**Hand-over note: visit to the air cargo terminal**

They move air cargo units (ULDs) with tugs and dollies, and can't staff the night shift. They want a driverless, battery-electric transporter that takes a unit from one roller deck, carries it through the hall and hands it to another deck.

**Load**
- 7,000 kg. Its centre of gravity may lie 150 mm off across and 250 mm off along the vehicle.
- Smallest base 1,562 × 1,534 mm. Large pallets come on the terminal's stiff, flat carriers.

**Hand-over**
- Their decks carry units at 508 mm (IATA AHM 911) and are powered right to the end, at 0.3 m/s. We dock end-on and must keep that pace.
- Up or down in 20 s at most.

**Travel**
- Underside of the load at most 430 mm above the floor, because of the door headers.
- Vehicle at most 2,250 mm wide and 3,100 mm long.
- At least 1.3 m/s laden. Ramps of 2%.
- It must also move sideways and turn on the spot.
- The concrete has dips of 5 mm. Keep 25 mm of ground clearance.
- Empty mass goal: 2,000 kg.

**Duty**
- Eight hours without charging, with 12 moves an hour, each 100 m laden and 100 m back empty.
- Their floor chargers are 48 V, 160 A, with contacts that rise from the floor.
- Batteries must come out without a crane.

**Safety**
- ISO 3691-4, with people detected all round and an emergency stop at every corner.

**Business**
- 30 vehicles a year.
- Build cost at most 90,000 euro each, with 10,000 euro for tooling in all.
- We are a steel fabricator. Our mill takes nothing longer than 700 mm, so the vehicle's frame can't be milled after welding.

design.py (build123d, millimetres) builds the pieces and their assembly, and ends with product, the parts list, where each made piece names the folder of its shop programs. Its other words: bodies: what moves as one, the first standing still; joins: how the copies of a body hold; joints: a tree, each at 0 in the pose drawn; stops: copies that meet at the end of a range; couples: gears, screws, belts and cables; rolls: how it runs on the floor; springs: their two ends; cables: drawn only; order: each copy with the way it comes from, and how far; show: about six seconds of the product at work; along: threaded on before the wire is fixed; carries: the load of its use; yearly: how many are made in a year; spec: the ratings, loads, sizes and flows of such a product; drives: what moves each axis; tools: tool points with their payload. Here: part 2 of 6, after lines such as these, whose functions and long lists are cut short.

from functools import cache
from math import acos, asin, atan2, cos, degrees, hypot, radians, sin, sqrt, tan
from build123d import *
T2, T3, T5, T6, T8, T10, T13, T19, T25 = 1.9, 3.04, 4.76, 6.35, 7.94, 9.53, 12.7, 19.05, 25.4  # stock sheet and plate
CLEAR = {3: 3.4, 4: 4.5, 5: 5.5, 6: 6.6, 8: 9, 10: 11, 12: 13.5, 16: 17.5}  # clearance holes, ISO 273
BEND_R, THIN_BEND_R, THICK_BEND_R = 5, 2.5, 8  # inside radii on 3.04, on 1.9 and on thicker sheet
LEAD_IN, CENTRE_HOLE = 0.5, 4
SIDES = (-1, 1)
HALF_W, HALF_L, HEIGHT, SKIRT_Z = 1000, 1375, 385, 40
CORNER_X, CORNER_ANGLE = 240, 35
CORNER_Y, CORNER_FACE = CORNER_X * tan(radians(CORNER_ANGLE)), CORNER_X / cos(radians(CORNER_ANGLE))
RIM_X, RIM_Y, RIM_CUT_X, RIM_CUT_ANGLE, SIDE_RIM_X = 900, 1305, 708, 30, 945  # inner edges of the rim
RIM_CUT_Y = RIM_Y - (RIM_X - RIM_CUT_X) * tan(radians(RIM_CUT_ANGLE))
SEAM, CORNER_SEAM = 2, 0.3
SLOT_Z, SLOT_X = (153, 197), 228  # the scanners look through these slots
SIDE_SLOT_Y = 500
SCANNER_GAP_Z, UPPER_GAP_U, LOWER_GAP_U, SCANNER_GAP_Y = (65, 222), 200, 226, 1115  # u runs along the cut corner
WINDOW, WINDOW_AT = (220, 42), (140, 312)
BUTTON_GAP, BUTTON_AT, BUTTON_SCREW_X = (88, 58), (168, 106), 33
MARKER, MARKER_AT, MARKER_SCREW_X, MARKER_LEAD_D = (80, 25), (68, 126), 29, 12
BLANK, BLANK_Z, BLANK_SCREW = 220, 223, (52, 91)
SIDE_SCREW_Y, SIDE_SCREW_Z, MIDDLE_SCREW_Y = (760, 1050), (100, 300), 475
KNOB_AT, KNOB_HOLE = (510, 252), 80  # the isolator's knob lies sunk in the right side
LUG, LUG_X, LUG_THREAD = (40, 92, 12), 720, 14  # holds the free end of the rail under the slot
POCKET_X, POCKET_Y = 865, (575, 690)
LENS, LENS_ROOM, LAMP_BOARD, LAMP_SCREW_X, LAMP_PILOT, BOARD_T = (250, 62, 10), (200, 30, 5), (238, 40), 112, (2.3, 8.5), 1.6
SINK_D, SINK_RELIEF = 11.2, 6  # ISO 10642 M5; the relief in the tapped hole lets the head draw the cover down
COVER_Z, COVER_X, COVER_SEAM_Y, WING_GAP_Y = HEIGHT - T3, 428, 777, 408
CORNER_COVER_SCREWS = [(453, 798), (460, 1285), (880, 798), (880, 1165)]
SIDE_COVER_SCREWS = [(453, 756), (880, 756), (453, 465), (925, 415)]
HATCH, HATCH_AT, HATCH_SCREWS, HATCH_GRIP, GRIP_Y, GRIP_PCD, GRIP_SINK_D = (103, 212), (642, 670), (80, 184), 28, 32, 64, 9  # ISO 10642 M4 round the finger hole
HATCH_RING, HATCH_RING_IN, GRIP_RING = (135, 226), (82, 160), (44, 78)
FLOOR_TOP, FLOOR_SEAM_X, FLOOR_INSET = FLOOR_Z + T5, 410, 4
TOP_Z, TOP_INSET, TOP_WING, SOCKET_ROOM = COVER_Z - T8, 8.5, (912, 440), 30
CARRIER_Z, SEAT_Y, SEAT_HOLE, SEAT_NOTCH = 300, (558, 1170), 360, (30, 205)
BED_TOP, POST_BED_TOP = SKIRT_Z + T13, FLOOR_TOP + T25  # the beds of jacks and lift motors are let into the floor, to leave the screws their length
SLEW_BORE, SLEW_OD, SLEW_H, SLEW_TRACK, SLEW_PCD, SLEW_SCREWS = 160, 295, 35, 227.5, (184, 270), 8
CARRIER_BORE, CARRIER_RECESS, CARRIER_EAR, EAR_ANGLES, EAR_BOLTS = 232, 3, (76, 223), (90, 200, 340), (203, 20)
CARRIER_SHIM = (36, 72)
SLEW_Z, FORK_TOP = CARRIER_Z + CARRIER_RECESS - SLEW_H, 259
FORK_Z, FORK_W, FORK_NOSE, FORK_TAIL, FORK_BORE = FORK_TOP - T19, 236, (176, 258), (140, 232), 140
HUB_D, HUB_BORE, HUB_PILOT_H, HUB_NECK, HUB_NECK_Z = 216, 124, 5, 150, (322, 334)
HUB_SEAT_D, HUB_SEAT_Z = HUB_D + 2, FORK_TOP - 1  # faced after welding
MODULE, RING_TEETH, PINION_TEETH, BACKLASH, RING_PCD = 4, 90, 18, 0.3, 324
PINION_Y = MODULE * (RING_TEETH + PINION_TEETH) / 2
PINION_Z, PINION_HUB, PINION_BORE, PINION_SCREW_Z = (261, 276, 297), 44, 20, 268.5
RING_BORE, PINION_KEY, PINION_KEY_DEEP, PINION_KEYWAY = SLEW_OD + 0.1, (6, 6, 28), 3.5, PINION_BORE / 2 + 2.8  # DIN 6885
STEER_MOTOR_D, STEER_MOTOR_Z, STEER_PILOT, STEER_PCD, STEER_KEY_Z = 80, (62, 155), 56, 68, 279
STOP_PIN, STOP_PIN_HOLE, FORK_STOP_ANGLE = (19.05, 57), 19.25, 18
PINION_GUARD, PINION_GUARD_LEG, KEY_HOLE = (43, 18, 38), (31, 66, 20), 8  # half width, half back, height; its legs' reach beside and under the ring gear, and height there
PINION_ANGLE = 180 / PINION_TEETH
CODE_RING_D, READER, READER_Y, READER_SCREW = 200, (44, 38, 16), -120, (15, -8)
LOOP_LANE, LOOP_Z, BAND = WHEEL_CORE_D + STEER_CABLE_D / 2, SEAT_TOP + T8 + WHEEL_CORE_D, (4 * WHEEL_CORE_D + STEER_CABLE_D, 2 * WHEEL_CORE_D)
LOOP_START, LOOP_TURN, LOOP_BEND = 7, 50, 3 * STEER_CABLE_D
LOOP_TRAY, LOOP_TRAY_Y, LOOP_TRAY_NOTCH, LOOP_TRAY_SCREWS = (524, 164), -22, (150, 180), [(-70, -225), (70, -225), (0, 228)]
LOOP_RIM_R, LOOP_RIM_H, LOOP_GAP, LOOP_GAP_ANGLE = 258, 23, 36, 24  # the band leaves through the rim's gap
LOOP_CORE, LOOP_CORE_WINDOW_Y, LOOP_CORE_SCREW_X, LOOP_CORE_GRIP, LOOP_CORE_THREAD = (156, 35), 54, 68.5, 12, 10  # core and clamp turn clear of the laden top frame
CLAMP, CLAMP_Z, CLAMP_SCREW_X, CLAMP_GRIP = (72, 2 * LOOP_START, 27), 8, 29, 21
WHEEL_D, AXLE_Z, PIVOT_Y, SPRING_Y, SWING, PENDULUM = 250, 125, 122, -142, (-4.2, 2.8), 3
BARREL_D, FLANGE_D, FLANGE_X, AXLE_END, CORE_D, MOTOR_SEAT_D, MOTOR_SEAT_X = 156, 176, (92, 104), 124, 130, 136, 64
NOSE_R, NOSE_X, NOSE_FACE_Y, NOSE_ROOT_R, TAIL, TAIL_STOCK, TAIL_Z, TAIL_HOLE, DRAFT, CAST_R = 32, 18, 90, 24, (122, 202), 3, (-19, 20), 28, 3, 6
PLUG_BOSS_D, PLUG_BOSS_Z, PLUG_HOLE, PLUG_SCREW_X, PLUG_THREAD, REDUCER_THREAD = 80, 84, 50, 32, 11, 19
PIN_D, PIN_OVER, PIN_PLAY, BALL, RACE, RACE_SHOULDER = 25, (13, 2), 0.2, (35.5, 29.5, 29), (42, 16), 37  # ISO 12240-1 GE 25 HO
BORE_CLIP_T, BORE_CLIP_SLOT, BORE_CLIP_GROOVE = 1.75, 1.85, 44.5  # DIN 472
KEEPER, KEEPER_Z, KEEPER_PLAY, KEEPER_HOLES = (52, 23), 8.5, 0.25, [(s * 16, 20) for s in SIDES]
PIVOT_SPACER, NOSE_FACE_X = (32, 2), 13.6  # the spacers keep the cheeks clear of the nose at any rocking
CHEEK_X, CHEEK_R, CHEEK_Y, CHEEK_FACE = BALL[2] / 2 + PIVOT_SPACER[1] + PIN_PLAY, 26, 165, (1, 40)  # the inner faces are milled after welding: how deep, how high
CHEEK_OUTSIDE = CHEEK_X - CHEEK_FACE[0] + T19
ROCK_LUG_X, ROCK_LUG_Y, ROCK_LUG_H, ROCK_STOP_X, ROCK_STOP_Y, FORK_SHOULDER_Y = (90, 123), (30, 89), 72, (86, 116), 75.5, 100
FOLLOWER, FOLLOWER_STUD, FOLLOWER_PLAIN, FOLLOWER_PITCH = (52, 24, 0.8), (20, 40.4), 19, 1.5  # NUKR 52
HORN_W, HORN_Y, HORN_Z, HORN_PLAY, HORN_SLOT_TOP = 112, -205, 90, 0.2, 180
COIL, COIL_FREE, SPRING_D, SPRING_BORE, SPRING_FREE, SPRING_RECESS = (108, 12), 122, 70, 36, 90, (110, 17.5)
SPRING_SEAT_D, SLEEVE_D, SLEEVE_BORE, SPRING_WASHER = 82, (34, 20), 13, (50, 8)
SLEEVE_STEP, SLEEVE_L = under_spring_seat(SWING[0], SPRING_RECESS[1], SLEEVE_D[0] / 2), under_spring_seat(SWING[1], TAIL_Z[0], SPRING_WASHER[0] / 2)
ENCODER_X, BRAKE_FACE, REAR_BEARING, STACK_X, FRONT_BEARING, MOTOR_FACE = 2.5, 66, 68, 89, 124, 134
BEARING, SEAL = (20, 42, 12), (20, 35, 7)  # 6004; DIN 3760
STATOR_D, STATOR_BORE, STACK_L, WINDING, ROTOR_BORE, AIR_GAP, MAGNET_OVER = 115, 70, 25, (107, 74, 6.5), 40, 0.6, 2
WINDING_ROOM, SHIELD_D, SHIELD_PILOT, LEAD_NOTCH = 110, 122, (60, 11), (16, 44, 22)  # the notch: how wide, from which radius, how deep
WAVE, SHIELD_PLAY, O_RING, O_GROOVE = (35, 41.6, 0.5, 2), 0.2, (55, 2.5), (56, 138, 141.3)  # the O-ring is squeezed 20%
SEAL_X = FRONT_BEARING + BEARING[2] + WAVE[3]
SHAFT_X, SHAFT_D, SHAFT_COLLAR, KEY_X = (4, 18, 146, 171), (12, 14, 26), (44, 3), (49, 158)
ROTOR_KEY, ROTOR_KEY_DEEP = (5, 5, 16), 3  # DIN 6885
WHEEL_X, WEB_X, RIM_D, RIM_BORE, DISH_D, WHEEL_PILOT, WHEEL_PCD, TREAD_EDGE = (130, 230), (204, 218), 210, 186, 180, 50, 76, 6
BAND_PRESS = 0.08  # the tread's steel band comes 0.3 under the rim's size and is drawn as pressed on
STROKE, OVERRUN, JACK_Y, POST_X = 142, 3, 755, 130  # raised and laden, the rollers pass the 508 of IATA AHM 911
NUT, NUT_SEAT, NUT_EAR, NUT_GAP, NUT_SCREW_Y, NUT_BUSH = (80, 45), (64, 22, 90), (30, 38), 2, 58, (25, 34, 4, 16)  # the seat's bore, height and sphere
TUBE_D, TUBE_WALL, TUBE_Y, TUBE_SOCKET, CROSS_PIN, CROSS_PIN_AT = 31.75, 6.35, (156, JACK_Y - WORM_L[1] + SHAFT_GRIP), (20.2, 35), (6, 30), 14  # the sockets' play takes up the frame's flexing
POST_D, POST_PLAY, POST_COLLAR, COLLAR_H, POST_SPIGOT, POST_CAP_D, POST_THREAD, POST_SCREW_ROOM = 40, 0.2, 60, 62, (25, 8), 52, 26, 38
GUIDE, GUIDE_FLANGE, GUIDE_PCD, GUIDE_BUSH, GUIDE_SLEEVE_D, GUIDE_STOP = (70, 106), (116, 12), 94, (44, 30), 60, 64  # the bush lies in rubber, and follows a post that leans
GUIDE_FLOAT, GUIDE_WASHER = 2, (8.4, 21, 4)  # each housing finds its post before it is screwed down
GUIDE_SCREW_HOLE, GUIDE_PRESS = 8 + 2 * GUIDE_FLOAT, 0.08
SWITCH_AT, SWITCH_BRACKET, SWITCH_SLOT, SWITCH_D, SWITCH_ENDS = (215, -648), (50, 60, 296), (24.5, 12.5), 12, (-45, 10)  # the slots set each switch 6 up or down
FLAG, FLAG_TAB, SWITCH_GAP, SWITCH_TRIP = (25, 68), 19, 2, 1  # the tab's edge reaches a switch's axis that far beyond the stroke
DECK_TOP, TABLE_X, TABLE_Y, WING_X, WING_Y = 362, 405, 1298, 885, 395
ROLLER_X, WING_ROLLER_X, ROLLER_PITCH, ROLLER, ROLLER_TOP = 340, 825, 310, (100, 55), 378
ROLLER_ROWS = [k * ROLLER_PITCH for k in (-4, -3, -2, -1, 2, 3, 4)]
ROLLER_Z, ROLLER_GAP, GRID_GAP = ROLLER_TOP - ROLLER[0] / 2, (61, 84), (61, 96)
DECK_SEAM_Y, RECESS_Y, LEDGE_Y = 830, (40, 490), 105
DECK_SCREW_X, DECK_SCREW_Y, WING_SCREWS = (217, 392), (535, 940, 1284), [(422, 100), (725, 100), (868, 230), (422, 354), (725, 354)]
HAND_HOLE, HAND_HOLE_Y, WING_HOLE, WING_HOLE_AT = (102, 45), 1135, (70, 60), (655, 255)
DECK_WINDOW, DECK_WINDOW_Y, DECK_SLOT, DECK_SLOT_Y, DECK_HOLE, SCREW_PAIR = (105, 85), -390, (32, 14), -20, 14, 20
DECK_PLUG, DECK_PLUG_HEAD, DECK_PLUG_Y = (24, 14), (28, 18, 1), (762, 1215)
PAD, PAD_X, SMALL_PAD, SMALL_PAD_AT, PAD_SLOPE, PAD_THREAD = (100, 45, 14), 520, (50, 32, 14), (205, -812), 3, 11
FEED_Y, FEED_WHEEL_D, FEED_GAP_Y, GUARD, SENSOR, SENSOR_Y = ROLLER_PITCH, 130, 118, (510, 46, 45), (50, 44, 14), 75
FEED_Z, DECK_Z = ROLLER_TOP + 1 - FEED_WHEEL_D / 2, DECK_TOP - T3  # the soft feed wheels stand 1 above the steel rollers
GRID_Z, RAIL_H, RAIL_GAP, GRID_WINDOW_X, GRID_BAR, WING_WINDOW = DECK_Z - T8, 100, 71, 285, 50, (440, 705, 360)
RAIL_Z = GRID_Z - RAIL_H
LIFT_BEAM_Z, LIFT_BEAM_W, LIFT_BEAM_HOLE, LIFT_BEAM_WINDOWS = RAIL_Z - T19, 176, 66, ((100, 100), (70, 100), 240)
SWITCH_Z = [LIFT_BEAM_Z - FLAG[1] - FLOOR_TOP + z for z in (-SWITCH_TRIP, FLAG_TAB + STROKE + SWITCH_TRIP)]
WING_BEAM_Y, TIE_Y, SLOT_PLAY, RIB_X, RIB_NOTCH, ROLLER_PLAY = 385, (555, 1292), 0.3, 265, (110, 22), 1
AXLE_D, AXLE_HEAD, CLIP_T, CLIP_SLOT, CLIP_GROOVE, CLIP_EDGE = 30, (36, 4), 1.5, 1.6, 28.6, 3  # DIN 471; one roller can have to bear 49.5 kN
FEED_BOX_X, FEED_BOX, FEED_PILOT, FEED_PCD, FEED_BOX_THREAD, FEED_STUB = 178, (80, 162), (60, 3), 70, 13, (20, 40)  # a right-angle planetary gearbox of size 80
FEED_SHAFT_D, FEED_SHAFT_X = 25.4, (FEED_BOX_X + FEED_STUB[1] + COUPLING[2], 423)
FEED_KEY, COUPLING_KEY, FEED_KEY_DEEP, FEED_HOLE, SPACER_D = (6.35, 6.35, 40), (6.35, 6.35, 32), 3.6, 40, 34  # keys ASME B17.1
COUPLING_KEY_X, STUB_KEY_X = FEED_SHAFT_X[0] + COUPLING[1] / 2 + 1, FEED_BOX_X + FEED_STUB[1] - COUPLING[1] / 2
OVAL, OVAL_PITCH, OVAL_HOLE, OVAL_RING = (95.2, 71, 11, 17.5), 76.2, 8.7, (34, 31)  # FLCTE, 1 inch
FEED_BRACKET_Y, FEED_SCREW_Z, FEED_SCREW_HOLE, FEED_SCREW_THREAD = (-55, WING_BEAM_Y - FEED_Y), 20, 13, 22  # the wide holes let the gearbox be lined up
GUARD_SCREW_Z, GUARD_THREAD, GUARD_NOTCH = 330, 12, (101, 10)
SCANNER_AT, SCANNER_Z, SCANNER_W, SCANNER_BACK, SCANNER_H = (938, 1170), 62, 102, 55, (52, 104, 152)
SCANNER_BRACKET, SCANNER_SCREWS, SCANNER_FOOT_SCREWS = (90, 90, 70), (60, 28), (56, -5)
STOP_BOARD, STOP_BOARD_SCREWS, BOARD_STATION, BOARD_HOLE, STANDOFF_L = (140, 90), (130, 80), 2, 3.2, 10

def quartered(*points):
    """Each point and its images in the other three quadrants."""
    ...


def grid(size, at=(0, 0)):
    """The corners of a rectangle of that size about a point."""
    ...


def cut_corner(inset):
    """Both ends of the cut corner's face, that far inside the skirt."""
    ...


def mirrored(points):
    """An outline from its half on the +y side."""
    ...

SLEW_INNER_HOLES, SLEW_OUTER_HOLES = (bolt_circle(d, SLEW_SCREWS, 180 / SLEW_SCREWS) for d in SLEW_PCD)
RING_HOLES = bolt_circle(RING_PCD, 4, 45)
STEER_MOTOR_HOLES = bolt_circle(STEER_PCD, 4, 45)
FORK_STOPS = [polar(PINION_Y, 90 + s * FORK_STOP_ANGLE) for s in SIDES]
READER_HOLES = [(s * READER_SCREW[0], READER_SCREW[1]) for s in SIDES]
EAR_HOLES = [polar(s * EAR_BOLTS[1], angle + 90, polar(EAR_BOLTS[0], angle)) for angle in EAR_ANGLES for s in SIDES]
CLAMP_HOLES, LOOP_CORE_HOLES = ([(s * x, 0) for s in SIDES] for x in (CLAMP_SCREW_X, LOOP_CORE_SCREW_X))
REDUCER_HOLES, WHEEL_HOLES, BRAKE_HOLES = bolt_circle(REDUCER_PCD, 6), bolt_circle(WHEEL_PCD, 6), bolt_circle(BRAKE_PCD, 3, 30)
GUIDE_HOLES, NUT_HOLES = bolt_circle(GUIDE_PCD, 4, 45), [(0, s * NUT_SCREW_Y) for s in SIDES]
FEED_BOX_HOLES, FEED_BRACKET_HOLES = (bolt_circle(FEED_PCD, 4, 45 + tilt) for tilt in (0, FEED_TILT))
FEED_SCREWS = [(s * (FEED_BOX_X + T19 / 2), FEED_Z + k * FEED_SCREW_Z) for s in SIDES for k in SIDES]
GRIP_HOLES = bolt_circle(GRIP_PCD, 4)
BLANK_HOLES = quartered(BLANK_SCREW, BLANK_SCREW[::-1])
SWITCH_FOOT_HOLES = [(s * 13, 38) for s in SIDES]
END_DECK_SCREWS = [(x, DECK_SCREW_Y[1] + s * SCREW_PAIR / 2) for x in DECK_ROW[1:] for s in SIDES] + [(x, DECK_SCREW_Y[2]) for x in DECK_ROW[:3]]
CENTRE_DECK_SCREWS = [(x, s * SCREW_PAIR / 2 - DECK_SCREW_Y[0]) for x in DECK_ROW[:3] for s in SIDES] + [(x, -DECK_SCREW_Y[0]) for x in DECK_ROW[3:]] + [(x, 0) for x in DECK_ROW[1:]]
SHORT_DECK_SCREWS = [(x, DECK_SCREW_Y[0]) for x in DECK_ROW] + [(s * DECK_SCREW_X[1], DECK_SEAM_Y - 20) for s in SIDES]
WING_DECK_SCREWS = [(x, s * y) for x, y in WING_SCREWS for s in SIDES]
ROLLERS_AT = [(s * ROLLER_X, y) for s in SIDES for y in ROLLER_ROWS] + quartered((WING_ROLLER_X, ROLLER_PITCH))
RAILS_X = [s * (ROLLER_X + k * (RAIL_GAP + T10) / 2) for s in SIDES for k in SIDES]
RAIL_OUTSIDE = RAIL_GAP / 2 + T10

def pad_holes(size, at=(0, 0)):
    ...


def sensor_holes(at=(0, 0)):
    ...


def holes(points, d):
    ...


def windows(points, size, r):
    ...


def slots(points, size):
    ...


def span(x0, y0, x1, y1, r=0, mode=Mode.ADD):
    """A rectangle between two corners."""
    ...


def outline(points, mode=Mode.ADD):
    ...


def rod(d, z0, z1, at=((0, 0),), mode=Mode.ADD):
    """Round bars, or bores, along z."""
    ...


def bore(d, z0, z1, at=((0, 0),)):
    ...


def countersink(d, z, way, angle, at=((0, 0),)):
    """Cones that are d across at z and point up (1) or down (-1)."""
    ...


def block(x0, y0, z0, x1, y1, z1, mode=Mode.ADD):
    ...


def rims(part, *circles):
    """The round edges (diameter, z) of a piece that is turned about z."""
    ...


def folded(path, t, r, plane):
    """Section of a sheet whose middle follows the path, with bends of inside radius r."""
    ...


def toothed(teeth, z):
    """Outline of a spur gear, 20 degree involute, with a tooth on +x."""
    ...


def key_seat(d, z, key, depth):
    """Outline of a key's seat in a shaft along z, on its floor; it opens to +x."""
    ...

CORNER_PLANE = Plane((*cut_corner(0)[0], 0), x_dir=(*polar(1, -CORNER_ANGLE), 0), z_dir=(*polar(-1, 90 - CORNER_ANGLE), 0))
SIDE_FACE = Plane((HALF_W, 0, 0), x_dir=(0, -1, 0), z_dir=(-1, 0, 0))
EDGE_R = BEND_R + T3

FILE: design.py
@cache
def make_skirt_lug():
    """Drawn about its screw; its edge at +x is welded to the skirt."""
    foot, high, top = LUG
    with BuildPart() as lug:
        with BuildSketch():
            outline([(-foot / 2, 0), (foot / 2, 0), (foot / 2, high), (foot / 2 - top, high), (-foot / 2, 2 * top)])
        extrude(amount=T13)
        with Locations((0, LUG_THREAD / 2, T13 / 2)):
            Cylinder(3, LUG_THREAD, rotation=(90, 0, 0), mode=Mode.SUBTRACT)  # M6
    return lug.part


@cache
def make_side_skirt():
    end = POCKET_Y[0]
    with BuildPart() as skirt:
        extrude(folded([(SIDE_RIM_X, HEIGHT - T3 / 2), (HALF_W - T3 / 2, HEIGHT - T3 / 2), (HALF_W - T3 / 2, SKIRT_Z)], T3, BEND_R, Plane.XZ), amount=end, both=True)
        with BuildSketch(SIDE_FACE):
            for s in SIDES:
                span(s * SIDE_SLOT_Y, SLOT_Z[0], s * end, SLOT_Z[1])
            with Locations(*[(s * MIDDLE_SCREW_Y, z) for s in SIDES for z in SIDE_SCREW_Z]):
                Circle(CLEAR[6] / 2)
        extrude(amount=T3, mode=Mode.SUBTRACT)
    return skirt.part


@cache
def make_switch_skirt():
    """The right side skirt."""
    with BuildPart() as skirt:
        add(make_side_skirt())
        with BuildSketch(SIDE_FACE):
            with Locations((-KNOB_AT[0], KNOB_AT[1])):
                Circle(KNOB_HOLE / 2)
        extrude(amount=T3, mode=Mode.SUBTRACT)
    return skirt.part


@cache
def make_right_corner_rail():
    start = CORNER_PLANE.from_local_coords((T3 * tan(radians(CORNER_ANGLE / 2)) + CORNER_SEAM, 0, T3 / 2))
    with BuildPart() as rail:
        extrude(folded([(start.X, start.Y), cut_corner(T3 / 2)[1], (HALF_W - T3 / 2, POCKET_Y[1])], T3, BEND_R, Plane.XY.offset(SKIRT_Z)), amount=SLOT_Z[0] - SKIRT_Z)
        with BuildSketch(CORNER_PLANE):
            span(LOWER_GAP_U, SCANNER_GAP_Z[0], CORNER_FACE, SLOT_Z[0])
            with Locations(BUTTON_AT):
                RectangleRounded(*BUTTON_GAP, 2)
            with Locations(MARKER_AT):
                Circle(MARKER_LEAD_D / 2)
                with GridLocations(2 * MARKER_SCREW_X, 0, 2, 1):
                    Circle(CLEAR[5] / 2)  # the lamp's screws hold the rail to the corner post
        extrude(amount=2 * EDGE_R, mode=Mode.SUBTRACT)
        with BuildSketch(SIDE_FACE):
            span(CORNER_Y - HALF_L, SCANNER_GAP_Z[0], -SCANNER_GAP_Y, SLOT_Z[0])
            with Locations(*[(-y, SIDE_SCREW_Z[0]) for y in SIDE_SCREW_Y]):
                Circle(CLEAR[6] / 2)
        extrude(amount=2 * EDGE_R, mode=Mode.SUBTRACT)
    return rail.part


@cache
def make_left_corner_rail():
    with BuildPart() as rail:
        add(make_right_corner_rail())
        mirror(about=Plane.YZ, mode=Mode.REPLACE)
    return rail.part


@cache
def make_blanking_plate():
    """Of plastic, for the antenna behind it."""
    with BuildPart() as plate:
        with BuildSketch():
            RectangleRounded(BLANK, BLANK, 3)
            holes(BLANK_HOLES, CLEAR[6])
        extrude(amount=T3)
    return plate.part


@cache
def make_button_plate():
    with BuildPart() as plate:
        with BuildSketch():
            RectangleRounded(BUTTON_GAP[0] - SEAM, BUTTON_GAP[1] - SEAM, 2)
            holes([(0, 0)], 22.3)  # IEC 60947-5-1 panel hole
            holes([(s * BUTTON_SCREW_X, 0) for s in SIDES], CLEAR[4])
        extrude(amount=T2)
    return plate.part


@cache
def make_signal_window():
    with BuildPart() as lens:
        with BuildSketch():
            RectangleRounded(LENS[0], LENS[1], 8)
        extrude(amount=-LENS[2])
        with BuildSketch():
            SlotOverall(WINDOW[0] - 1, WINDOW[1] - 1)
        extrude(amount=T3)
        with BuildSketch(Plane.XY.offset(-LENS[2])):
            RectangleRounded(LENS_ROOM[0], LENS_ROOM[1], 8)
        extrude(amount=LENS_ROOM[2], mode=Mode.SUBTRACT)
        bore(LAMP_PILOT[0], -LENS[2], LAMP_PILOT[1] - LENS[2], [(s * LAMP_SCREW_X, 0) for s in SIDES])  # pilots for tapping screws
    return lens.part


@cache
def make_lamp_board():
    with BuildPart() as board:
        with BuildSketch():
            Rectangle(*LAMP_BOARD)
            holes([(s * LAMP_SCREW_X, 0) for s in SIDES], BOARD_HOLE)
        extrude(amount=BOARD_T)
    return board.part


@cache
def make_right_corner_cover():
    slip = SEAM * tan(radians(RIM_CUT_ANGLE))
    with BuildPart() as cover:
        with BuildSketch() as plan:
            outline([(COVER_X, COVER_SEAM_Y + SEAM / 2), (RIM_X - SEAM, COVER_SEAM_Y + SEAM / 2), (RIM_X - SEAM, RIM_CUT_Y - slip), (RIM_CUT_X - slip, RIM_Y - SEAM), (COVER_X, RIM_Y - SEAM)])
            fillet(plan.vertices(), 3)
            holes(CORNER_COVER_SCREWS, CLEAR[5])
        extrude(amount=T3)
        countersink(SINK_D, T3, -1, 90, CORNER_COVER_SCREWS)
    return cover.part


@cache
def make_left_corner_cover():
    with BuildPart() as cover:
        add(make_right_corner_cover())
        mirror(about=Plane.YZ, mode=Mode.REPLACE)
    return cover.part


@cache
def make_side_cover():
    end, screws = COVER_SEAM_Y - SEAM / 2, mirrored(SIDE_COVER_SCREWS)
    with BuildPart() as cover:
        with BuildSketch() as plan:
            outline(mirrored([(RIM_X, WING_GAP_Y), (COVER_X, WING_GAP_Y), (COVER_X, end), (RIM_X - SEAM, end), (RIM_X - SEAM, POCKET_Y[1]), (POCKET_X, POCKET_Y[1]), (POCKET_X, POCKET_Y[0]), (SIDE_RIM_X - SEAM, POCKET_Y[0])]))
            for s in SIDES:
                span(HATCH_AT[0] - (HATCH[0] + SEAM) / 2, s * (HATCH_AT[1] - (HATCH[1] + SEAM) / 2), HATCH_AT[0] + (HATCH[0] + SEAM) / 2, s * RIM_Y, mode=Mode.SUBTRACT)
            fillet(plan.vertices(), 3)
            holes(screws, CLEAR[5])
        extrude(amount=T3)
        countersink(SINK_D, T3, -1, 90, screws)
    return cover.part


@cache
def make_hatch():
    grip_holes = [(x, GRIP_Y + y) for x, y in GRIP_HOLES]
    with BuildPart() as hatch:
        with BuildSketch():
            RectangleRounded(*HATCH, 3)
            holes([(0, GRIP_Y)], HATCH_GRIP)
            holes(grip_holes, CLEAR[4])
            holes(grid(HATCH_SCREWS), CLEAR[5])
        extrude(amount=T3)
        countersink(GRIP_SINK_D, T3, -1, 90, grip_holes)
        countersink(SINK_D, T3, -1, 90, grid(HATCH_SCREWS))
    return hatch.part


@cache
def make_grip_ring():
    """Stiffens the hatch round its finger hole, since the load rides on it."""
    with BuildPart() as ring:
        with BuildSketch():
            Circle(GRIP_RING[1] / 2)
            holes([(0, 0)], GRIP_RING[0])
            holes(GRIP_HOLES, 4)
        extrude(amount=T5)
    return ring.part


@cache
def make_hatch_ring():
    with BuildPart() as ring:
        with BuildSketch():
            RectangleRounded(*HATCH_RING, 5)
            windows([(0, 0)], HATCH_RING_IN, 10)
            holes(grid(HATCH_SCREWS), 5)
        extrude(amount=T6)
        countersink(SINK_RELIEF, T6, -1, 90, grid(HATCH_SCREWS))
    return ring.part


@cache
def make_scanner_bracket():
    """Drawn under the scanner's axis, which looks along +x."""
    width, foot, height = SCANNER_BRACKET
    back = -SCANNER_BACK - T6 / 2
    with BuildPart() as bracket:
        extrude(folded([(back, height), (back, T6 / 2), (back + foot, T6 / 2)], T6, THICK_BEND_R, Plane.XZ), amount=width / 2, both=True)
        bore(6, 0, T6, [(SCANNER_FOOT_SCREWS[1], s * SCANNER_FOOT_SCREWS[0] / 2) for s in SIDES])
        with Locations(*[Plane((back, s * SCANNER_SCREWS[0] / 2, SCANNER_Z - FLOOR_TOP + SCANNER_SCREWS[1]), z_dir=(1, 0, 0)) for s in SIDES]):
            Cylinder(CLEAR[5] / 2, T6, mode=Mode.SUBTRACT)
    return bracket.part


# ---------------------------------------------------------------- steering and swing axle


@cache
def make_fork_plate():
    with BuildPart() as plate:
        with BuildSketch() as plan:
            half = [(FORK_NOSE[0] / 4, FORK_NOSE[1]), (FORK_NOSE[0] / 2, PINION_Y + 10), (FORK_W / 2, FORK_SHOULDER_Y), (FORK_W / 2, -60), (FORK_TAIL[0] / 2, -FORK_TAIL[1])]
            outline(half + [(-x, y) for x, y in reversed(half)])
            fillet(plan.vertices(), 25)
            holes([(0, 0)], FORK_BORE)
            holes(SLEW_INNER_HOLES, CLEAR[12])
            holes([(0, PINION_Y)], STEER_PILOT + 0.3)
            holes([(x, PINION_Y + y) for x, y in STEER_MOTOR_HOLES], CLEAR[6])
            holes(FORK_STOPS, STOP_PIN_HOLE)
            holes([(0, SPRING_Y)], 12)
        extrude(amount=T19)
        bore(HUB_SEAT_D, HUB_SEAT_Z - FORK_Z, T19)
    return plate.part


def cheek(inner, keeper_holes=()):
    """Drawn about the pivot; its face at z = inner looks at the axle's nose."""
    top, (deep, high) = FORK_Z - AXLE_Z, CHEEK_FACE
    with BuildPart() as plate:
        with BuildSketch():
            Circle(CHEEK_R)
            outline([(-CHEEK_R, 0), (CHEEK_R, 0), (CHEEK_Y - PIVOT_Y, top), (-CHEEK_R, top)])
            holes([(0, 0)], PIN_D)
            if keeper_holes:
                holes(keeper_holes, 6)
        extrude(amount=T19)
        block(-top, -top, inner - deep, top, high, inner + deep, Mode.SUBTRACT)
    return plate.part


@cache
def make_fork_cheek():
    return cheek(0)


@cache
def make_keeper_cheek():
    return cheek(T19, KEEPER_HOLES)


def horn(slot):
    with BuildPart() as plate:
        with BuildSketch() as face:
            span(-HORN_W / 2, HORN_Z, HORN_W / 2, FORK_Z)
            fillet(face.vertices().group_by(Axis.Y)[0], 12)
            with Locations((0, HORN_SLOT_TOP - (FOLLOWER[0] + HORN_PLAY) / 2)):
                Circle(slot / 2, mode=Mode.SUBTRACT)
                Rectangle(slot, FORK_Z, align=(Align.CENTER, Align.MAX), mode=Mode.SUBTRACT)
        extrude(amount=T19)
    return plate.part


@cache
def make_horn():
    """The roller on the axle's tail runs in its slot, which takes the steering's torque."""
    return horn(FOLLOWER[0] + HORN_PLAY)


@cache
def make_rocking_stop():
    """Drawn about the axle; its lower edge lies flat on the rocked axle's lug."""
    low = lambda x: (x, ROCK_LUG_H / cos(radians(PENDULUM)) + x * tan(radians(PENDULUM)))
    with BuildPart() as stop:
        with BuildSketch():
            outline([*map(low, ROCK_STOP_X), *((x, FORK_Z - AXLE_Z) for x in reversed(ROCK_STOP_X))])
        extrude(amount=T19)
    return stop.part


def carrier_blank():
    width, reach = CARRIER_EAR
    with BuildPart() as blank:
        with BuildSketch() as plan:
            Circle(SEAT_HOLE / 2)
            with Locations(*[Rot(0, 0, angle) for angle in EAR_ANGLES]):
                Rectangle(reach, width, align=(Align.MIN, Align.CENTER))
            fillet([v for v in plan.vertices() if abs(v.Y) > 1], 12)
            holes([(0, 0)], CARRIER_BORE)
            holes(SLEW_OUTER_HOLES, CLEAR[12])
            holes(RING_HOLES, CLEAR[10])
            holes(EAR_HOLES, 12)
            holes([(x, READER_Y + y) for x, y in READER_HOLES], 5)
        extrude(amount=T19)
    return blank.part


@cache
def make_ring_carrier():
    """The slewing ring lies in its milled recess. It hangs under the seat at three places, so the welded frame can't warp it."""
    with BuildPart() as carrier:
        add(carrier_blank())
        bore(RING_BORE, 0, CARRIER_RECESS)
    return carrier.part


@cache
def make_carrier_shim():
    with BuildPart() as shim:
        with BuildSketch():
            RectangleRounded(*CARRIER_SHIM, 5)
            holes([(0, s * EAR_BOLTS[1]) for s in SIDES], CLEAR[12])
        extrude(amount=T3)
    return shim.part


@cache
def make_loop_tray():
    """The cables' spiral slides on it, above the bolts' heads."""
    with BuildPart() as tray:
        with BuildSketch():
            with Locations((0, LOOP_TRAY_Y)):
                Circle(LOOP_TRAY[0] / 2)
            holes([(0, 0)], LOOP_TRAY[1])
            for s in SIDES:
                span(s * LOOP_TRAY_NOTCH[0], LOOP_TRAY_NOTCH[1], s * LOOP_TRAY[0], LOOP_TRAY[0], 8, Mode.SUBTRACT)  # for the pocket
            holes(EAR_HOLES, SOCKET_ROOM)
            holes(LOOP_TRAY_SCREWS, CLEAR[5])
        extrude(amount=T8)
        countersink(SINK_D, T8, -1, 90, LOOP_TRAY_SCREWS)
    return tray.part


@cache
def make_loop_rim():
    """The unwound spiral lies against it; its gap faces +x."""
    with BuildPart() as rim:
        with BuildSketch(Plane.XZ.rotated((0, 0, LOOP_GAP / 2))):
            span(LOOP_RIM_R, 0, LOOP_RIM_R + T3, LOOP_RIM_H)
        revolve(axis=Axis.Z, revolution_arc=360 - LOOP_GAP)
    return rim.part


@cache
def make_loop_core():
    """The band rises through it to the clamp, turns round either of its two posts and winds on its back."""
    (d, high), floor, half = LOOP_CORE, LOOP_Z - BAND[1] / 2 - HUB_NECK_Z[1], BAND[0] / 2 + 1
    with BuildPart() as core:
        rod(d, 0, floor)
        with BuildSketch(Plane.XY.offset(floor)):
            Circle(d / 2)
            span(-d, -d, d, -LOOP_START, mode=Mode.SUBTRACT)
            with Locations(*[(s * LOOP_TURN, -LOOP_START) for s in SIDES]):
                Circle(LOOP_TURN - half)
        extrude(amount=high - floor)
        block(-half, -LOOP_START, floor, half, LOOP_START, high, Mode.SUBTRACT)
        block(-half, LOOP_START, 0, half, LOOP_CORE_WINDOW_Y, high, Mode.SUBTRACT)
        block(-CLAMP[0] / 2 - 0.3, -LOOP_START - 0.3, CLAMP_Z, CLAMP[0] / 2 + 0.3, LOOP_START + 0.3, high, Mode.SUBTRACT)
        bore(CLEAR[5], 0, high, CLAMP_HOLES + LOOP_CORE_HOLES)
        bore(10, LOOP_CORE_GRIP, high, LOOP_CORE_HOLES)
    return core.part


@cache
def make_stop_pin():
    """The steering's hard stop, 5 degrees beyond its range; it is plug welded in the fork plate or the seat."""
    with BuildPart() as pin:
        rod(STOP_PIN[0], 0, STOP_PIN[1])
    return pin.part


@cache
def make_pinion_guard():
    """Drawn about the pinion, on the fork plate; its legs reach under the ring gear."""
    half, back, high = PINION_GUARD
    beside, under, low = PINION_GUARD_LEG
    side = [(half, -under), (half, back), (back, half)]
    with BuildPart() as guard:
        extrude(folded(side + [(-x, y) for x, y in reversed(side)], T2, THIN_BEND_R, Plane.XY), amount=high)
        block(-2 * half, -under, low, 2 * half, -beside, high, Mode.SUBTRACT)
        with Locations((-half * tan(radians(PINION_ANGLE)), half, PINION_SCREW_Z - FORK_TOP)):
            Cylinder(KEY_HOLE / 2, T2, rotation=(90, 0, 0), mode=Mode.SUBTRACT)  # for the set screw
    return guard.part


@cache
def make_steering_hub():
    foot = HUB_SEAT_Z - HUB_PILOT_H
    with BuildPart() as hub:
        rod(FORK_BORE - 0.4, foot, HUB_SEAT_Z)
        rod(HUB_D, HUB_SEAT_Z, SLEW_Z)
        rod(SLEW_BORE - 0.06, SLEW_Z, HUB_NECK_Z[0])
        rod(HUB_NECK - 0.1, *HUB_NECK_Z)
        bore(HUB_BORE, foot, HUB_NECK_Z[1])
        chamfer(rims(hub, (FORK_BORE - 0.4, foot), (SLEW_BORE - 0.06, HUB_NECK_Z[0]), (HUB_NECK - 0.1, HUB_NECK_Z[1])), 2 * LEAD_IN)
        chamfer(rims(hub, (HUB_BORE, foot), (HUB_BORE, HUB_NECK_Z[1])), 2)  # the cables rub here
        bore(CLEAR[12], HUB_SEAT_Z, SLEW_Z, SLEW_INNER_HOLES)
        bore(5, HUB_NECK_Z[1] - LOOP_CORE_THREAD, HUB_NECK_Z[1], LOOP_CORE_HOLES)
    return hub.part


@cache
def make_ring_gear():
    with BuildPart() as gear:
        extrude(toothed(RING_TEETH, 0), amount=T19)
        bore(RING_BORE, 0, T19)
        bore(10, 0, T19, RING_HOLES)
    return gear.part


@cache
def make_steering_pinion():
    foot, shoulder, top = PINION_Z
    with BuildPart() as pinion:
        extrude(toothed(PINION_TEETH, shoulder), amount=top - shoulder)
        rod(PINION_HUB, foot, shoulder)
        bore(PINION_BORE, foot, top)
        chamfer(rims(pinion, (PINION_BORE, foot), (PINION_HUB, foot)), LEAD_IN)
        block(0, -PINION_KEY[0] / 2, foot, PINION_KEYWAY, PINION_KEY[0] / 2, top, Mode.SUBTRACT)
        with Locations(Plane((0, PINION_HUB / 4, PINION_SCREW_Z), z_dir=(0, 1, 0))):
            Cylinder(3, PINION_HUB / 2, mode=Mode.SUBTRACT)  # M6 set screw
    return pinion.part


def axle_casting(end, boss_top):
    """The outside of the axle housing, about the axle (x); it is parted at z = 0."""
    on_barrel = lambda edge: all(abs(Vector((edge @ u).Y, (edge @ u).Z).length - BARREL_D / 2) < 0.01 for u in (0, 0.3, 1))
    with BuildPart() as casting:
        for height in (NOSE_R, -NOSE_R):
            with BuildSketch() as plan:
                span(-NOSE_X, 0, NOSE_X, PIVOT_Y + 2 * NOSE_R)
                span(-FLANGE_X[0] / 2, 0, FLANGE_X[0] / 2, NOSE_FACE_Y - NOSE_ROOT_R)
                fillet([v for v in plan.vertices() if abs(v.X) == NOSE_X and v.Y < PIVOT_Y], NOSE_ROOT_R)
            extrude(amount=height, taper=DRAFT)
        with BuildSketch(Plane.YZ):
            span(0, -NOSE_R, PIVOT_Y, NOSE_R)
            with Locations((PIVOT_Y, 0)):
                Circle(NOSE_R)
        extrude(amount=FLANGE_X[0], both=True, mode=Mode.INTERSECT)
        with BuildSketch():
            half = [(FLANGE_X[0], BARREL_D / 2), (FLANGE_X[1], FLANGE_D / 2), (end, FLANGE_D / 2), (end, 0)]
            outline(half + [(-x, r) for x, r in reversed(half)])
        revolve(axis=Axis.X)
        for height in TAIL_Z:
            with BuildSketch():
                span(-TAIL[0] / 2, 0, TAIL[0] / 2, -TAIL[1] - TAIL_STOCK, 30)
            extrude(amount=height, taper=DRAFT)
        with BuildSketch(Plane.XZ):
            radius = lambda z: PLUG_BOSS_D / 2 + (PLUG_BOSS_Z - z) * tan(radians(DRAFT))
            outline([(0, 0), (radius(0), 0), (radius(boss_top), boss_top), (0, boss_top)])
        revolve(axis=Axis.Z)
        roots = [(e, e @ 0.5) for e in casting.edges() if on_barrel(e)]
        fillet([e for e, at in roots if abs(at.Z) > 1 and abs(at.X) < FLANGE_X[0] - 5 and at.Y < PLUG_BOSS_D / 2 + 10], CAST_R)
        with BuildSketch():
            for s in SIDES:
                span(s * ROCK_LUG_X[0], ROCK_LUG_Y[0], s * ROCK_LUG_X[1], ROCK_LUG_Y[1], CAST_R)
        extrude(amount=ROCK_LUG_H, taper=DRAFT)
    return casting.part


@cache
def make_axle_housing():
    with BuildPart() as housing:
        add(axle_casting(AXLE_END, PLUG_BOSS_Z))
        for s in SIDES:
            with Locations(Plane((0, 0, 0), x_dir=(0, s, 0), z_dir=(s, 0, 0))):
                bore(CORE_D, 0, AXLE_END)
                bore(MOTOR_SEAT_D, MOTOR_SEAT_X, AXLE_END)
                countersink(MOTOR_SEAT_D + 2 * LEAD_IN, AXLE_END, -1, 90)
                bore(8, AXLE_END - REDUCER_THREAD, AXLE_END, REDUCER_HOLES)
            block(s * NOSE_FACE_X, NOSE_FACE_Y, -2 * NOSE_R, s * 2 * NOSE_X, 2 * PIVOT_Y, 2 * NOSE_R, Mode.SUBTRACT)
        with Locations(Plane((0, PIVOT_Y, 0), z_dir=(1, 0, 0))):
            bore(RACE_SHOULDER, -NOSE_X, 0)
            bore(RACE[0], -RACE[1] / 2, NOSE_X)
            bore(BORE_CLIP_GROOVE, RACE[1] / 2, RACE[1] / 2 + BORE_CLIP_SLOT)
        block(-TAIL[0], -TAIL[1], -2 * NOSE_R, TAIL[0], -2 * TAIL[1], 2 * NOSE_R, Mode.SUBTRACT)
        with Locations(Plane.XZ):
            bore(FOLLOWER_STUD[0], -SPRING_Y, TAIL[1])  # reamed for the stud's shank, then M20 x 1.5
        bore(*SPRING_RECESS, TAIL_Z[1], [(0, SPRING_Y)])
        bore(PLUG_HOLE, 0, PLUG_BOSS_Z)
        bore(4, PLUG_BOSS_Z - PLUG_THREAD, PLUG_BOSS_Z, [(s * PLUG_SCREW_X, 0) for s in SIDES])
        bore(TAIL_HOLE, *TAIL_Z, [(0, SPRING_Y)])
    return housing.part


PIN_GRIP = 2 * CHEEK_OUTSIDE


@cache
def make_pivot_pin():
    """The keeper's slot opens to +x and ends at the cheek's face, z = 0."""
    with BuildPart() as pin:
        rod(PIN_D - 0.04, -PIN_OVER[0], PIN_GRIP + PIN_OVER[1])
        chamfer(pin.edges().filter_by(GeomType.CIRCLE), 2 * LEAD_IN)
        block(KEEPER_Z - KEEPER_PLAY / 2, -PIN_D, -T6 - KEEPER_PLAY, PIN_D, PIN_D, 0, Mode.SUBTRACT)
    return pin.part


@cache
def make_keeper_plate():
    with BuildPart() as keeper:
        with BuildSketch():
            span(-KEEPER[0] / 2, KEEPER_Z, KEEPER[0] / 2, KEEPER_Z + KEEPER[1], 3)
            holes(KEEPER_HOLES, CLEAR[6])
        extrude(amount=T6)
    return keeper.part


@cache
def make_spring_sleeve():
    """Its shoulder is the bump stop."""
    with BuildPart() as sleeve:
        rod(SLEEVE_D[0], 0, SLEEVE_STEP)
        rod(SLEEVE_D[1], SLEEVE_STEP, SLEEVE_L)
        chamfer(rims(sleeve, (SLEEVE_D[0], 0), (SLEEVE_D[1], SLEEVE_L)), LEAD_IN)
        bore(SLEEVE_BORE, 0, SLEEVE_L)
    return sleeve.part


@cache
def make_spring_seat():
    """It centres the coil spring and bears the rubber one."""
    with BuildPart() as seat:
        with BuildSketch():
            Circle(SPRING_SEAT_D / 2)
            holes([(0, 0)], SLEEVE_BORE)
        extrude(amount=T8)
    return seat.part


# ---------------------------------------------------------------- traction


@cache
def make_motor_housing():
    wall = REAR_BEARING + BEARING[2]
    with BuildPart() as housing:
        rod(MOTOR_SEAT_D - 0.1, BRAKE_FACE, AXLE_END)
        rod(FLANGE_D, AXLE_END, MOTOR_FACE)
        bore(BEARING[1] - 6, BRAKE_FACE, REAR_BEARING)
        bore(BEARING[1], REAR_BEARING, wall)
        bore(WINDING_ROOM, wall, STACK_X)
        bore(STATOR_D + 0.05, STACK_X, AXLE_END)
        bore(SHIELD_D, AXLE_END, MOTOR_FACE)
        chamfer(rims(housing, (MOTOR_SEAT_D - 0.1, BRAKE_FACE), (BEARING[1], wall), (STATOR_D + 0.05, AXLE_END), (SHIELD_D, MOTOR_FACE), (FLANGE_D, MOTOR_FACE)), LEAD_IN)
        bore(CLEAR[8], AXLE_END, MOTOR_FACE, REDUCER_HOLES)
        bore(5, BRAKE_FACE, wall, BRAKE_HOLES)
        with BuildSketch(Plane.XY.offset(BRAKE_FACE)):
            with Locations((0, LEAD_NOTCH[1] + MOTOR_SEAT_D / 4)):
                SlotOverall(MOTOR_SEAT_D / 2, LEAD_NOTCH[0], rotation=90)
        extrude(amount=LEAD_NOTCH[2], mode=Mode.SUBTRACT)  # the stator's lead leaves here
    return housing.part

@cache
def make_end_shield():
    """The wave washer behind its bearing holds it against the reducer."""
    start, end = AXLE_END + SHIELD_PLAY, MOTOR_FACE + SHIELD_PILOT[1]
    with BuildPart() as shield:
        rod(SHIELD_D - 0.05, start, MOTOR_FACE)
        rod(SHIELD_PILOT[0] - 0.05, MOTOR_FACE, end)
        bore(SHIELD_PILOT[0], *O_GROOVE[1:])
        rod(*O_GROOVE)
        bore(BEARING[1], start, SEAL_X)
        bore(SEAL[1], SEAL_X, end)
        chamfer(rims(shield, (SHIELD_D - 0.05, start), (BEARING[1], start), (SHIELD_PILOT[0] - 0.05, end), (SEAL[1], end)), LEAD_IN)
    return shield.part


@cache
def make_rotor_shaft():
    rotor = (STACK_X - MAGNET_OVER, STACK_X + STACK_L + MAGNET_OVER)
    steps = [(SHAFT_D[0] - 0.03, SHAFT_X[1]), (SHAFT_D[1] - 0.02, BRAKE_FACE), (BEARING[0] + 0.01, REAR_BEARING + BEARING[2]), (SHAFT_D[2], rotor[0]), (ROTOR_BORE - 0.04, rotor[1]),
             (SHAFT_COLLAR[0], rotor[1] + SHAFT_COLLAR[1]), (SHAFT_D[2], FRONT_BEARING), (BEARING[0] + 0.01, SHAFT_X[2]), (SHAFT_D[1] - 0.02, SHAFT_X[3])]
    starts = [SHAFT_X[0], *(z for _, z in steps)]
    with BuildPart() as shaft:
        for (d, end), start in zip(steps, starts):
            rod(d, start, end)
        chamfer(rims(shaft, *((steps[k][0], starts[k]) for k in (0, 1, 2, 4)), *steps[-2:]), LEAD_IN)
        countersink(CENTRE_HOLE, SHAFT_X[0], 1, 60)
        countersink(CENTRE_HOLE, SHAFT_X[3], -1, 60)
        for z in KEY_X:
            extrude(key_seat(SHAFT_D[1], z, ROTOR_KEY, ROTOR_KEY_DEEP), amount=5, mode=Mode.SUBTRACT)
    return shaft.part


@cache
def make_wheel_hub():
    with BuildPart() as hub:
        rod(RIM_D + BAND_PRESS, *WHEEL_X)
        bore(RIM_BORE, WHEEL_X[0], WEB_X[0])
        bore(DISH_D, WEB_X[1], WHEEL_X[1])
        bore(WHEEL_PILOT, *WEB_X)
        chamfer(rims(hub, (RIM_D + BAND_PRESS, WHEEL_X[1]), (RIM_BORE, WHEEL_X[0]), (DISH_D, WHEEL_X[1]), (WHEEL_PILOT, WEB_X[0])), 2 * LEAD_IN)
        bore(CLEAR[10], *WEB_X, WHEEL_HOLES)
    return hub.part


@cache
def make_tread():
    """A bought press-on band."""
    with BuildPart() as tread:
        rod(WHEEL_D, *WHEEL_X)
        chamfer(rims(tread, *((WHEEL_D, z) for z in WHEEL_X)), TREAD_EDGE)
        bore(RIM_D, *WHEEL_X)
    return tread.part


# ---------------------------------------------------------------- lift

TUBE_L = TUBE_Y[1] - TUBE_Y[0]
POST_H = RAIL_Z - GUIDE_STOP + STROKE + OVERRUN - POST_BED_TOP


@cache
def make_connecting_shaft():
    with BuildPart() as tube:
        rod(TUBE_D, 0, TUBE_L)
        bore(TUBE_D - 2 * TUBE_WALL, 0, TUBE_L)
        for end, way in ((0, 1), (TUBE_L, -1)):
            bore(TUBE_SOCKET[0], end, end + way * TUBE_SOCKET[1])
            with Locations((0, 0, end + way * CROSS_PIN_AT)):
                Cylinder(CROSS_PIN[0] / 2, TUBE_D, rotation=(0, 90, 0), mode=Mode.SUBTRACT)
    return tube.part


@cache
def make_guide_post():
    spigot, foot = POST_SPIGOT[0] - 0.03, -POST_SPIGOT[1]
    with BuildPart() as post:
        rod(spigot, foot, 0)
        rod(POST_COLLAR, 0, COLLAR_H)
        rod(POST_D - POST_PLAY, COLLAR_H, POST_H)
        chamfer(rims(post, (spigot, foot), (POST_COLLAR, 0), (POST_COLLAR, COLLAR_H), (POST_D - POST_PLAY, POST_H)), 2 * LEAD_IN)
        bore(16, foot, POST_THREAD)
        bore(16, POST_H - POST_THREAD, POST_H)
    return post.part


@cache
def make_post_cap():
    """The lift's upper stop."""
    with BuildPart() as cap:
        with BuildSketch():
            Circle(POST_CAP_D / 2)
            holes([(0, 0)], CLEAR[16])
        extrude(amount=T13)
    return cap.part


@cache
def make_guide_housing():
    """Its flange lies on the lift beam at z = 0; the post's cap meets the floor of its wide bore."""
    foot, wide = -GUIDE[1], POST_CAP_D + 4
    with BuildPart() as housing:
        rod(GUIDE_FLANGE[0], 0, GUIDE_FLANGE[1])
        rod(GUIDE[0], foot, 0)
        bore(wide, -GUIDE_STOP, GUIDE_FLANGE[1])
        bore(POST_D + 3, foot, 0)
        bore(GUIDE_SLEEVE_D, foot, foot + GUIDE_BUSH[1])
        chamfer(rims(housing, GUIDE_FLANGE, (wide, GUIDE_FLANGE[1]), (GUIDE[0], foot), (GUIDE_SLEEVE_D, foot)), LEAD_IN)
        bore(GUIDE_SCREW_HOLE, 0, GUIDE_FLANGE[1], GUIDE_HOLES)
    return housing.part


@cache
def make_switch_bracket():
    width, foot, height = SWITCH_BRACKET
    with BuildPart() as bracket:
        extrude(folded([(0, height), (0, T5 / 2), (foot, T5 / 2)], T5, THICK_BEND_R, Plane.YZ), amount=width / 2, both=True)
        bore(CLEAR[6], 0, T5, SWITCH_FOOT_HOLES)
        with BuildSketch(Plane.XZ):
            with Locations(*[(0, z) for z in SWITCH_Z]):
                SlotOverall(*SWITCH_SLOT, rotation=90)
        extrude(amount=T5, both=True, mode=Mode.SUBTRACT)
    return bracket.part


@cache
def make_switch_flag():
    """Hangs under the lift beam's edge; only its tab comes within the switches' range."""
    (width, high), tab = FLAG, JACK_Y - LIFT_BEAM_W / 2 + SWITCH_AT[1] - SWITCH_ENDS[1] - SWITCH_GAP
    with BuildPart() as flag:
        with BuildSketch():
            span(-width, -high, 0, 0)
            span(0, -high, tab, FLAG_TAB - high)
        extrude(amount=T13)
    return flag.part


# ---------------------------------------------------------------- table


@cache
def make_table_grid():
    bars = [-TABLE_Y + 3, -DECK_SCREW_Y[1], -DECK_SCREW_Y[0], 0, DECK_SCREW_Y[0], DECK_SCREW_Y[1], TABLE_Y - 3]
    with BuildPart() as plate:
        with BuildSketch():
            Rectangle(2 * TABLE_X, 2 * TABLE_Y)
            for a, b in zip(bars, bars[1:]):
                span(-GRID_WINDOW_X, a + GRID_BAR / 2 if a else LEDGE_Y, GRID_WINDOW_X, b - GRID_BAR / 2, 15, Mode.SUBTRACT)
            windows(ROLLERS_AT[:-4], GRID_GAP, 5)
            windows([(s * ROLLER_X, FEED_Y) for s in SIDES], (RAIL_GAP, FEED_GAP_Y), 5)
            windows(quartered((ROLLER_X, JACK_Y)), (RAIL_GAP, 2 * NUT_SCREW_Y + 44), 5)
            holes(CENTRE_DECK_SCREWS + SHORT_DECK_SCREWS + quartered(*END_DECK_SCREWS), 6)
            holes(quartered((0, DECK_SCREW_Y[1])), DECK_HOLE)
            holes([p for s in SIDES for p in sensor_holes((s * ROLLER_X, SENSOR_Y))], 4)
        extrude(amount=T8)
    return plate.part


@cache
def make_wing_grid():
    with BuildPart() as plate:
        with BuildSketch():
            span(TABLE_X, -WING_Y, WING_X, WING_Y)
            span(WING_WINDOW[0], -WING_WINDOW[2], WING_WINDOW[1], WING_WINDOW[2], 15, Mode.SUBTRACT)
            windows([(WING_ROLLER_X, s * ROLLER_PITCH) for s in SIDES], GRID_GAP, 5)
            windows([(WING_ROLLER_X, 0)], (RAIL_GAP, ROLLER_PITCH), 15)
            holes(WING_DECK_SCREWS, 6)
        extrude(amount=T8)
    return plate.part


@cache
def make_roller_rail():
    with BuildPart() as rail:
        with BuildSketch():
            span(-TABLE_Y, RAIL_Z, TABLE_Y, GRID_Z)
            for s in SIDES:  # halved into the wing beams
                span(s * (WING_BEAM_Y - SLOT_PLAY / 2), RAIL_Z, s * (WING_BEAM_Y + T10 + SLOT_PLAY / 2), RAIL_Z + RAIL_H / 2, mode=Mode.SUBTRACT)
            holes([(y, ROLLER_Z) for y in ROLLER_ROWS], AXLE_D + 0.3)
            holes([(FEED_Y, FEED_Z)], FEED_HOLE)
            holes([(FEED_Y + s * OVAL_PITCH / 2, FEED_Z) for s in SIDES], 8)
        extrude(amount=T10)
    return rail.part


@cache
def make_wing_rail():
    with BuildPart() as rail:
        with BuildSketch():
            span(-WING_BEAM_Y, RAIL_Z, WING_BEAM_Y, GRID_Z)
            holes([(s * ROLLER_PITCH, ROLLER_Z) for s in SIDES], AXLE_D + 0.3)
        extrude(amount=T10)
    return rail.part


@cache
def make_wing_beam():
    with BuildPart() as beam:
        with BuildSketch():
            span(-WING_X, RAIL_Z, WING_X, GRID_Z)
            for x in RAILS_X:
                span(x - (T10 + SLOT_PLAY) / 2, RAIL_Z + RAIL_H / 2, x + (T10 + SLOT_PLAY) / 2, GRID_Z, mode=Mode.SUBTRACT)
            holes(FEED_SCREWS, FEED_SCREW_HOLE)
        extrude(amount=T10)
    return beam.part


@cache
def make_table_tie():
    with BuildPart() as tie:
        with BuildSketch():
            span(RAIL_OUTSIDE - ROLLER_X, RAIL_Z + RAIL_H / 4, ROLLER_X - RAIL_OUTSIDE, GRID_Z)
        extrude(amount=T10)
    return tie.part


def beam_rib(notch=None):
    """Stands on a lift beam and bears the deck. An end's two ribs take the jacks' 50 kN round to the posts at the upper stop."""
    with BuildPart() as rib:
        with BuildSketch():
            span(RAIL_OUTSIDE - ROLLER_X, RAIL_Z, ROLLER_X - RAIL_OUTSIDE, GRID_Z)
            span(-RIB_X, GRID_Z, RIB_X, DECK_Z)
            if notch:
                windows([(0, DECK_Z + notch[1])], (notch[0], 4 * notch[1]), 35)
        extrude(amount=T10)
    return rib.part


@cache
def make_lift_rib():
    """At the deck's seam, notched under the hand hole."""
    return beam_rib(RIB_NOTCH)


@cache
def make_inner_lift_rib():
    return beam_rib()


@cache
def make_lift_beam():
    middle, outer, outer_x = LIFT_BEAM_WINDOWS
    with BuildPart() as beam:
        with BuildSketch():
            RectangleRounded(2 * TABLE_X, LIFT_BEAM_W, 10)
            windows([(0, 0)], middle, 25)
            windows([(s * outer_x, 0) for s in SIDES], outer, 25)
            holes([(s * ROLLER_X, 0) for s in SIDES], LIFT_BEAM_HOLE)
            holes([(s * POST_X, 0) for s in SIDES], GUIDE[0] + 2 * GUIDE_FLOAT)
            holes(quartered((ROLLER_X, NUT_SCREW_Y)), NUT_BUSH[0])
            holes([(s * POST_X + x, y) for s in SIDES for x, y in GUIDE_HOLES], 8)
        extrude(amount=T19)
    return beam.part


def deck_plate(y0, y1, screws, hand_holes, others=()):
    """A plate of the table's middle strip, from y0 to y1."""
    with BuildPart() as deck:
        with BuildSketch():
            span(-TABLE_X, y0, TABLE_X, y1, 3)
            windows([(x, y) for x, y in ROLLERS_AT[:-4] if y0 < y < y1], ROLLER_GAP, 3)
            windows([(0, y) for y in hand_holes], HAND_HOLE, 4)
            slots([(0, s * y) for y in DECK_PLUG_Y for s in SIDES if y0 < s * y < y1], DECK_PLUG)
            if y0 < 0 < y1:
                windows([(0, DECK_WINDOW_Y)], DECK_WINDOW, 4)
                slots([(0, DECK_SLOT_Y)], DECK_SLOT)
            if y0 < DECK_SCREW_Y[1] < y1:
                holes([(0, DECK_SCREW_Y[1])], DECK_HOLE)
            holes(screws, CLEAR[6])
            if others:
                holes(others, CLEAR[4])
        extrude(amount=T3)
    return deck.part


@cache
def make_end_deck():
    return deck_plate(DECK_SEAM_Y + SEAM / 2, TABLE_Y, END_DECK_SCREWS, (DECK_SEAM_Y, HAND_HOLE_Y))


@cache
def make_centre_deck():
    pads = [p for s in SIDES for p in pad_holes(SMALL_PAD, (s * SMALL_PAD_AT[0], SMALL_PAD_AT[1]))]
    return deck_plate(SEAM / 2 - DECK_SEAM_Y, RECESS_Y[0], CENTRE_DECK_SCREWS, (-DECK_SEAM_Y,), pads)


@cache
def make_short_deck():
    return deck_plate(RECESS_Y[1], DECK_SEAM_Y - SEAM / 2, SHORT_DECK_SCREWS, (DECK_SEAM_Y,))


@cache
def make_wing_deck():
    with BuildPart() as deck:
        with BuildSketch():
            span(TABLE_X + SEAM, -WING_Y, WING_X, WING_Y, 3)
            windows([(WING_ROLLER_X, s * ROLLER_PITCH) for s in SIDES], ROLLER_GAP, 3)
            windows([(WING_HOLE_AT[0], s * WING_HOLE_AT[1]) for s in SIDES], WING_HOLE, 4)
            holes(WING_DECK_SCREWS, CLEAR[6])
            holes([p for k in (-1, 0, 1) for p in pad_holes(PAD, (PAD_X, k * ROLLER_PITCH))], CLEAR[4])
        extrude(amount=T3)
    return deck.part


def sloped_pad(size):
    with BuildPart() as pad:
        with BuildSketch():
            RectangleRounded(size[0], size[1], 4)
        extrude(amount=size[2])
        chamfer(pad.edges().group_by(Axis.Z)[-1], PAD_SLOPE)
        bore(4, 0, PAD_THREAD, pad_holes(size))
    return pad.part


@cache
def make_pad():
    return sloped_pad(PAD)


@cache
def make_small_pad():
    return sloped_pad(SMALL_PAD)


AXLE_GRIP = 2 * RAIL_OUTSIDE + 2 * SLOT_PLAY


@cache
def make_roller_axle():
    """Its head bears at z = 0."""
    end = AXLE_GRIP + CLIP_SLOT + CLIP_EDGE
    with BuildPart() as axle:
        rod(AXLE_HEAD[0], -AXLE_HEAD[1], 0)
        rod(AXLE_D - 0.06, 0, end)
        chamfer(rims(axle, (AXLE_HEAD[0], -AXLE_HEAD[1]), (AXLE_D - 0.06, end)), 2 * LEAD_IN)
        bore(AXLE_D, AXLE_GRIP, AXLE_GRIP + CLIP_SLOT)
        rod(CLIP_GROOVE, AXLE_GRIP, AXLE_GRIP + CLIP_SLOT)
        countersink(CENTRE_HOLE, end, -1, 60)
    return axle.part


@cache
def make_feed_shaft():
    with BuildPart() as shaft:
        rod(FEED_SHAFT_D, *FEED_SHAFT_X)
        for z, key in ((COUPLING_KEY_X, COUPLING_KEY), (ROLLER_X, FEED_KEY)):
            extrude(key_seat(FEED_SHAFT_D, z, key, FEED_KEY_DEEP), amount=5, mode=Mode.SUBTRACT)
    return shaft.part


@cache
def make_feed_spacer():
    length = RAIL_OUTSIDE + 1 - (ROLLER[1] + ROLLER_PLAY) / 2
    with BuildPart() as spacer:
        rod(SPACER_D, 0, length)
        bore(FEED_SHAFT_D + 0.2, 0, length)
        chamfer(spacer.edges().filter_by(GeomType.CIRCLE), LEAD_IN)
    return spacer.part


@cache
def make_feed_bracket():
    """Drawn about the gearbox's shaft; its edge at +x is screwed to the wing beam, and the guard to the other."""
    (front, back), half = FEED_BRACKET_Y, FEED_BOX[0] / 2
    with BuildPart() as bracket:
        with BuildSketch() as plan:
            span(front, -half, back, half)
            fillet(plan.vertices().group_by(Axis.X)[0], 12)
            holes([(0, 0)], FEED_PILOT[0] + 0.5)
            holes(FEED_BRACKET_HOLES, CLEAR[6])
        extrude(amount=T19)
        with Locations(Plane.YZ):
            bore(10, back - FEED_SCREW_THREAD, back, [(s * FEED_SCREW_Z, T19 / 2) for s in SIDES])
            bore(6, front, front + GUARD_THREAD, [(GUARD_SCREW_Z - FEED_Z, T19 / 2)])
    return bracket.part


@cache
def make_feed_guard():
    """Its back bears on the gearboxes' brackets at y = 0; the two motors fill its notch."""
    width, high, deep = GUARD
    top = DECK_Z - T3 / 2
    with BuildPart() as guard:
        extrude(folded([(-T3 / 2, top - high), (-T3 / 2, top), (deep, top)], T3, BEND_R, Plane.YZ), amount=width / 2, both=True)
        block(-GUARD_NOTCH[0], -T3, top - high, GUARD_NOTCH[0], GUARD_NOTCH[1], DECK_Z, Mode.SUBTRACT)
        with Locations(*[(s * (FEED_BOX_X + T19 / 2), -T3 / 2, GUARD_SCREW_Z) for s in SIDES]):
            Cylinder(CLEAR[6] / 2, T3, rotation=(90, 0, 0), mode=Mode.SUBTRACT)
    return guard.part
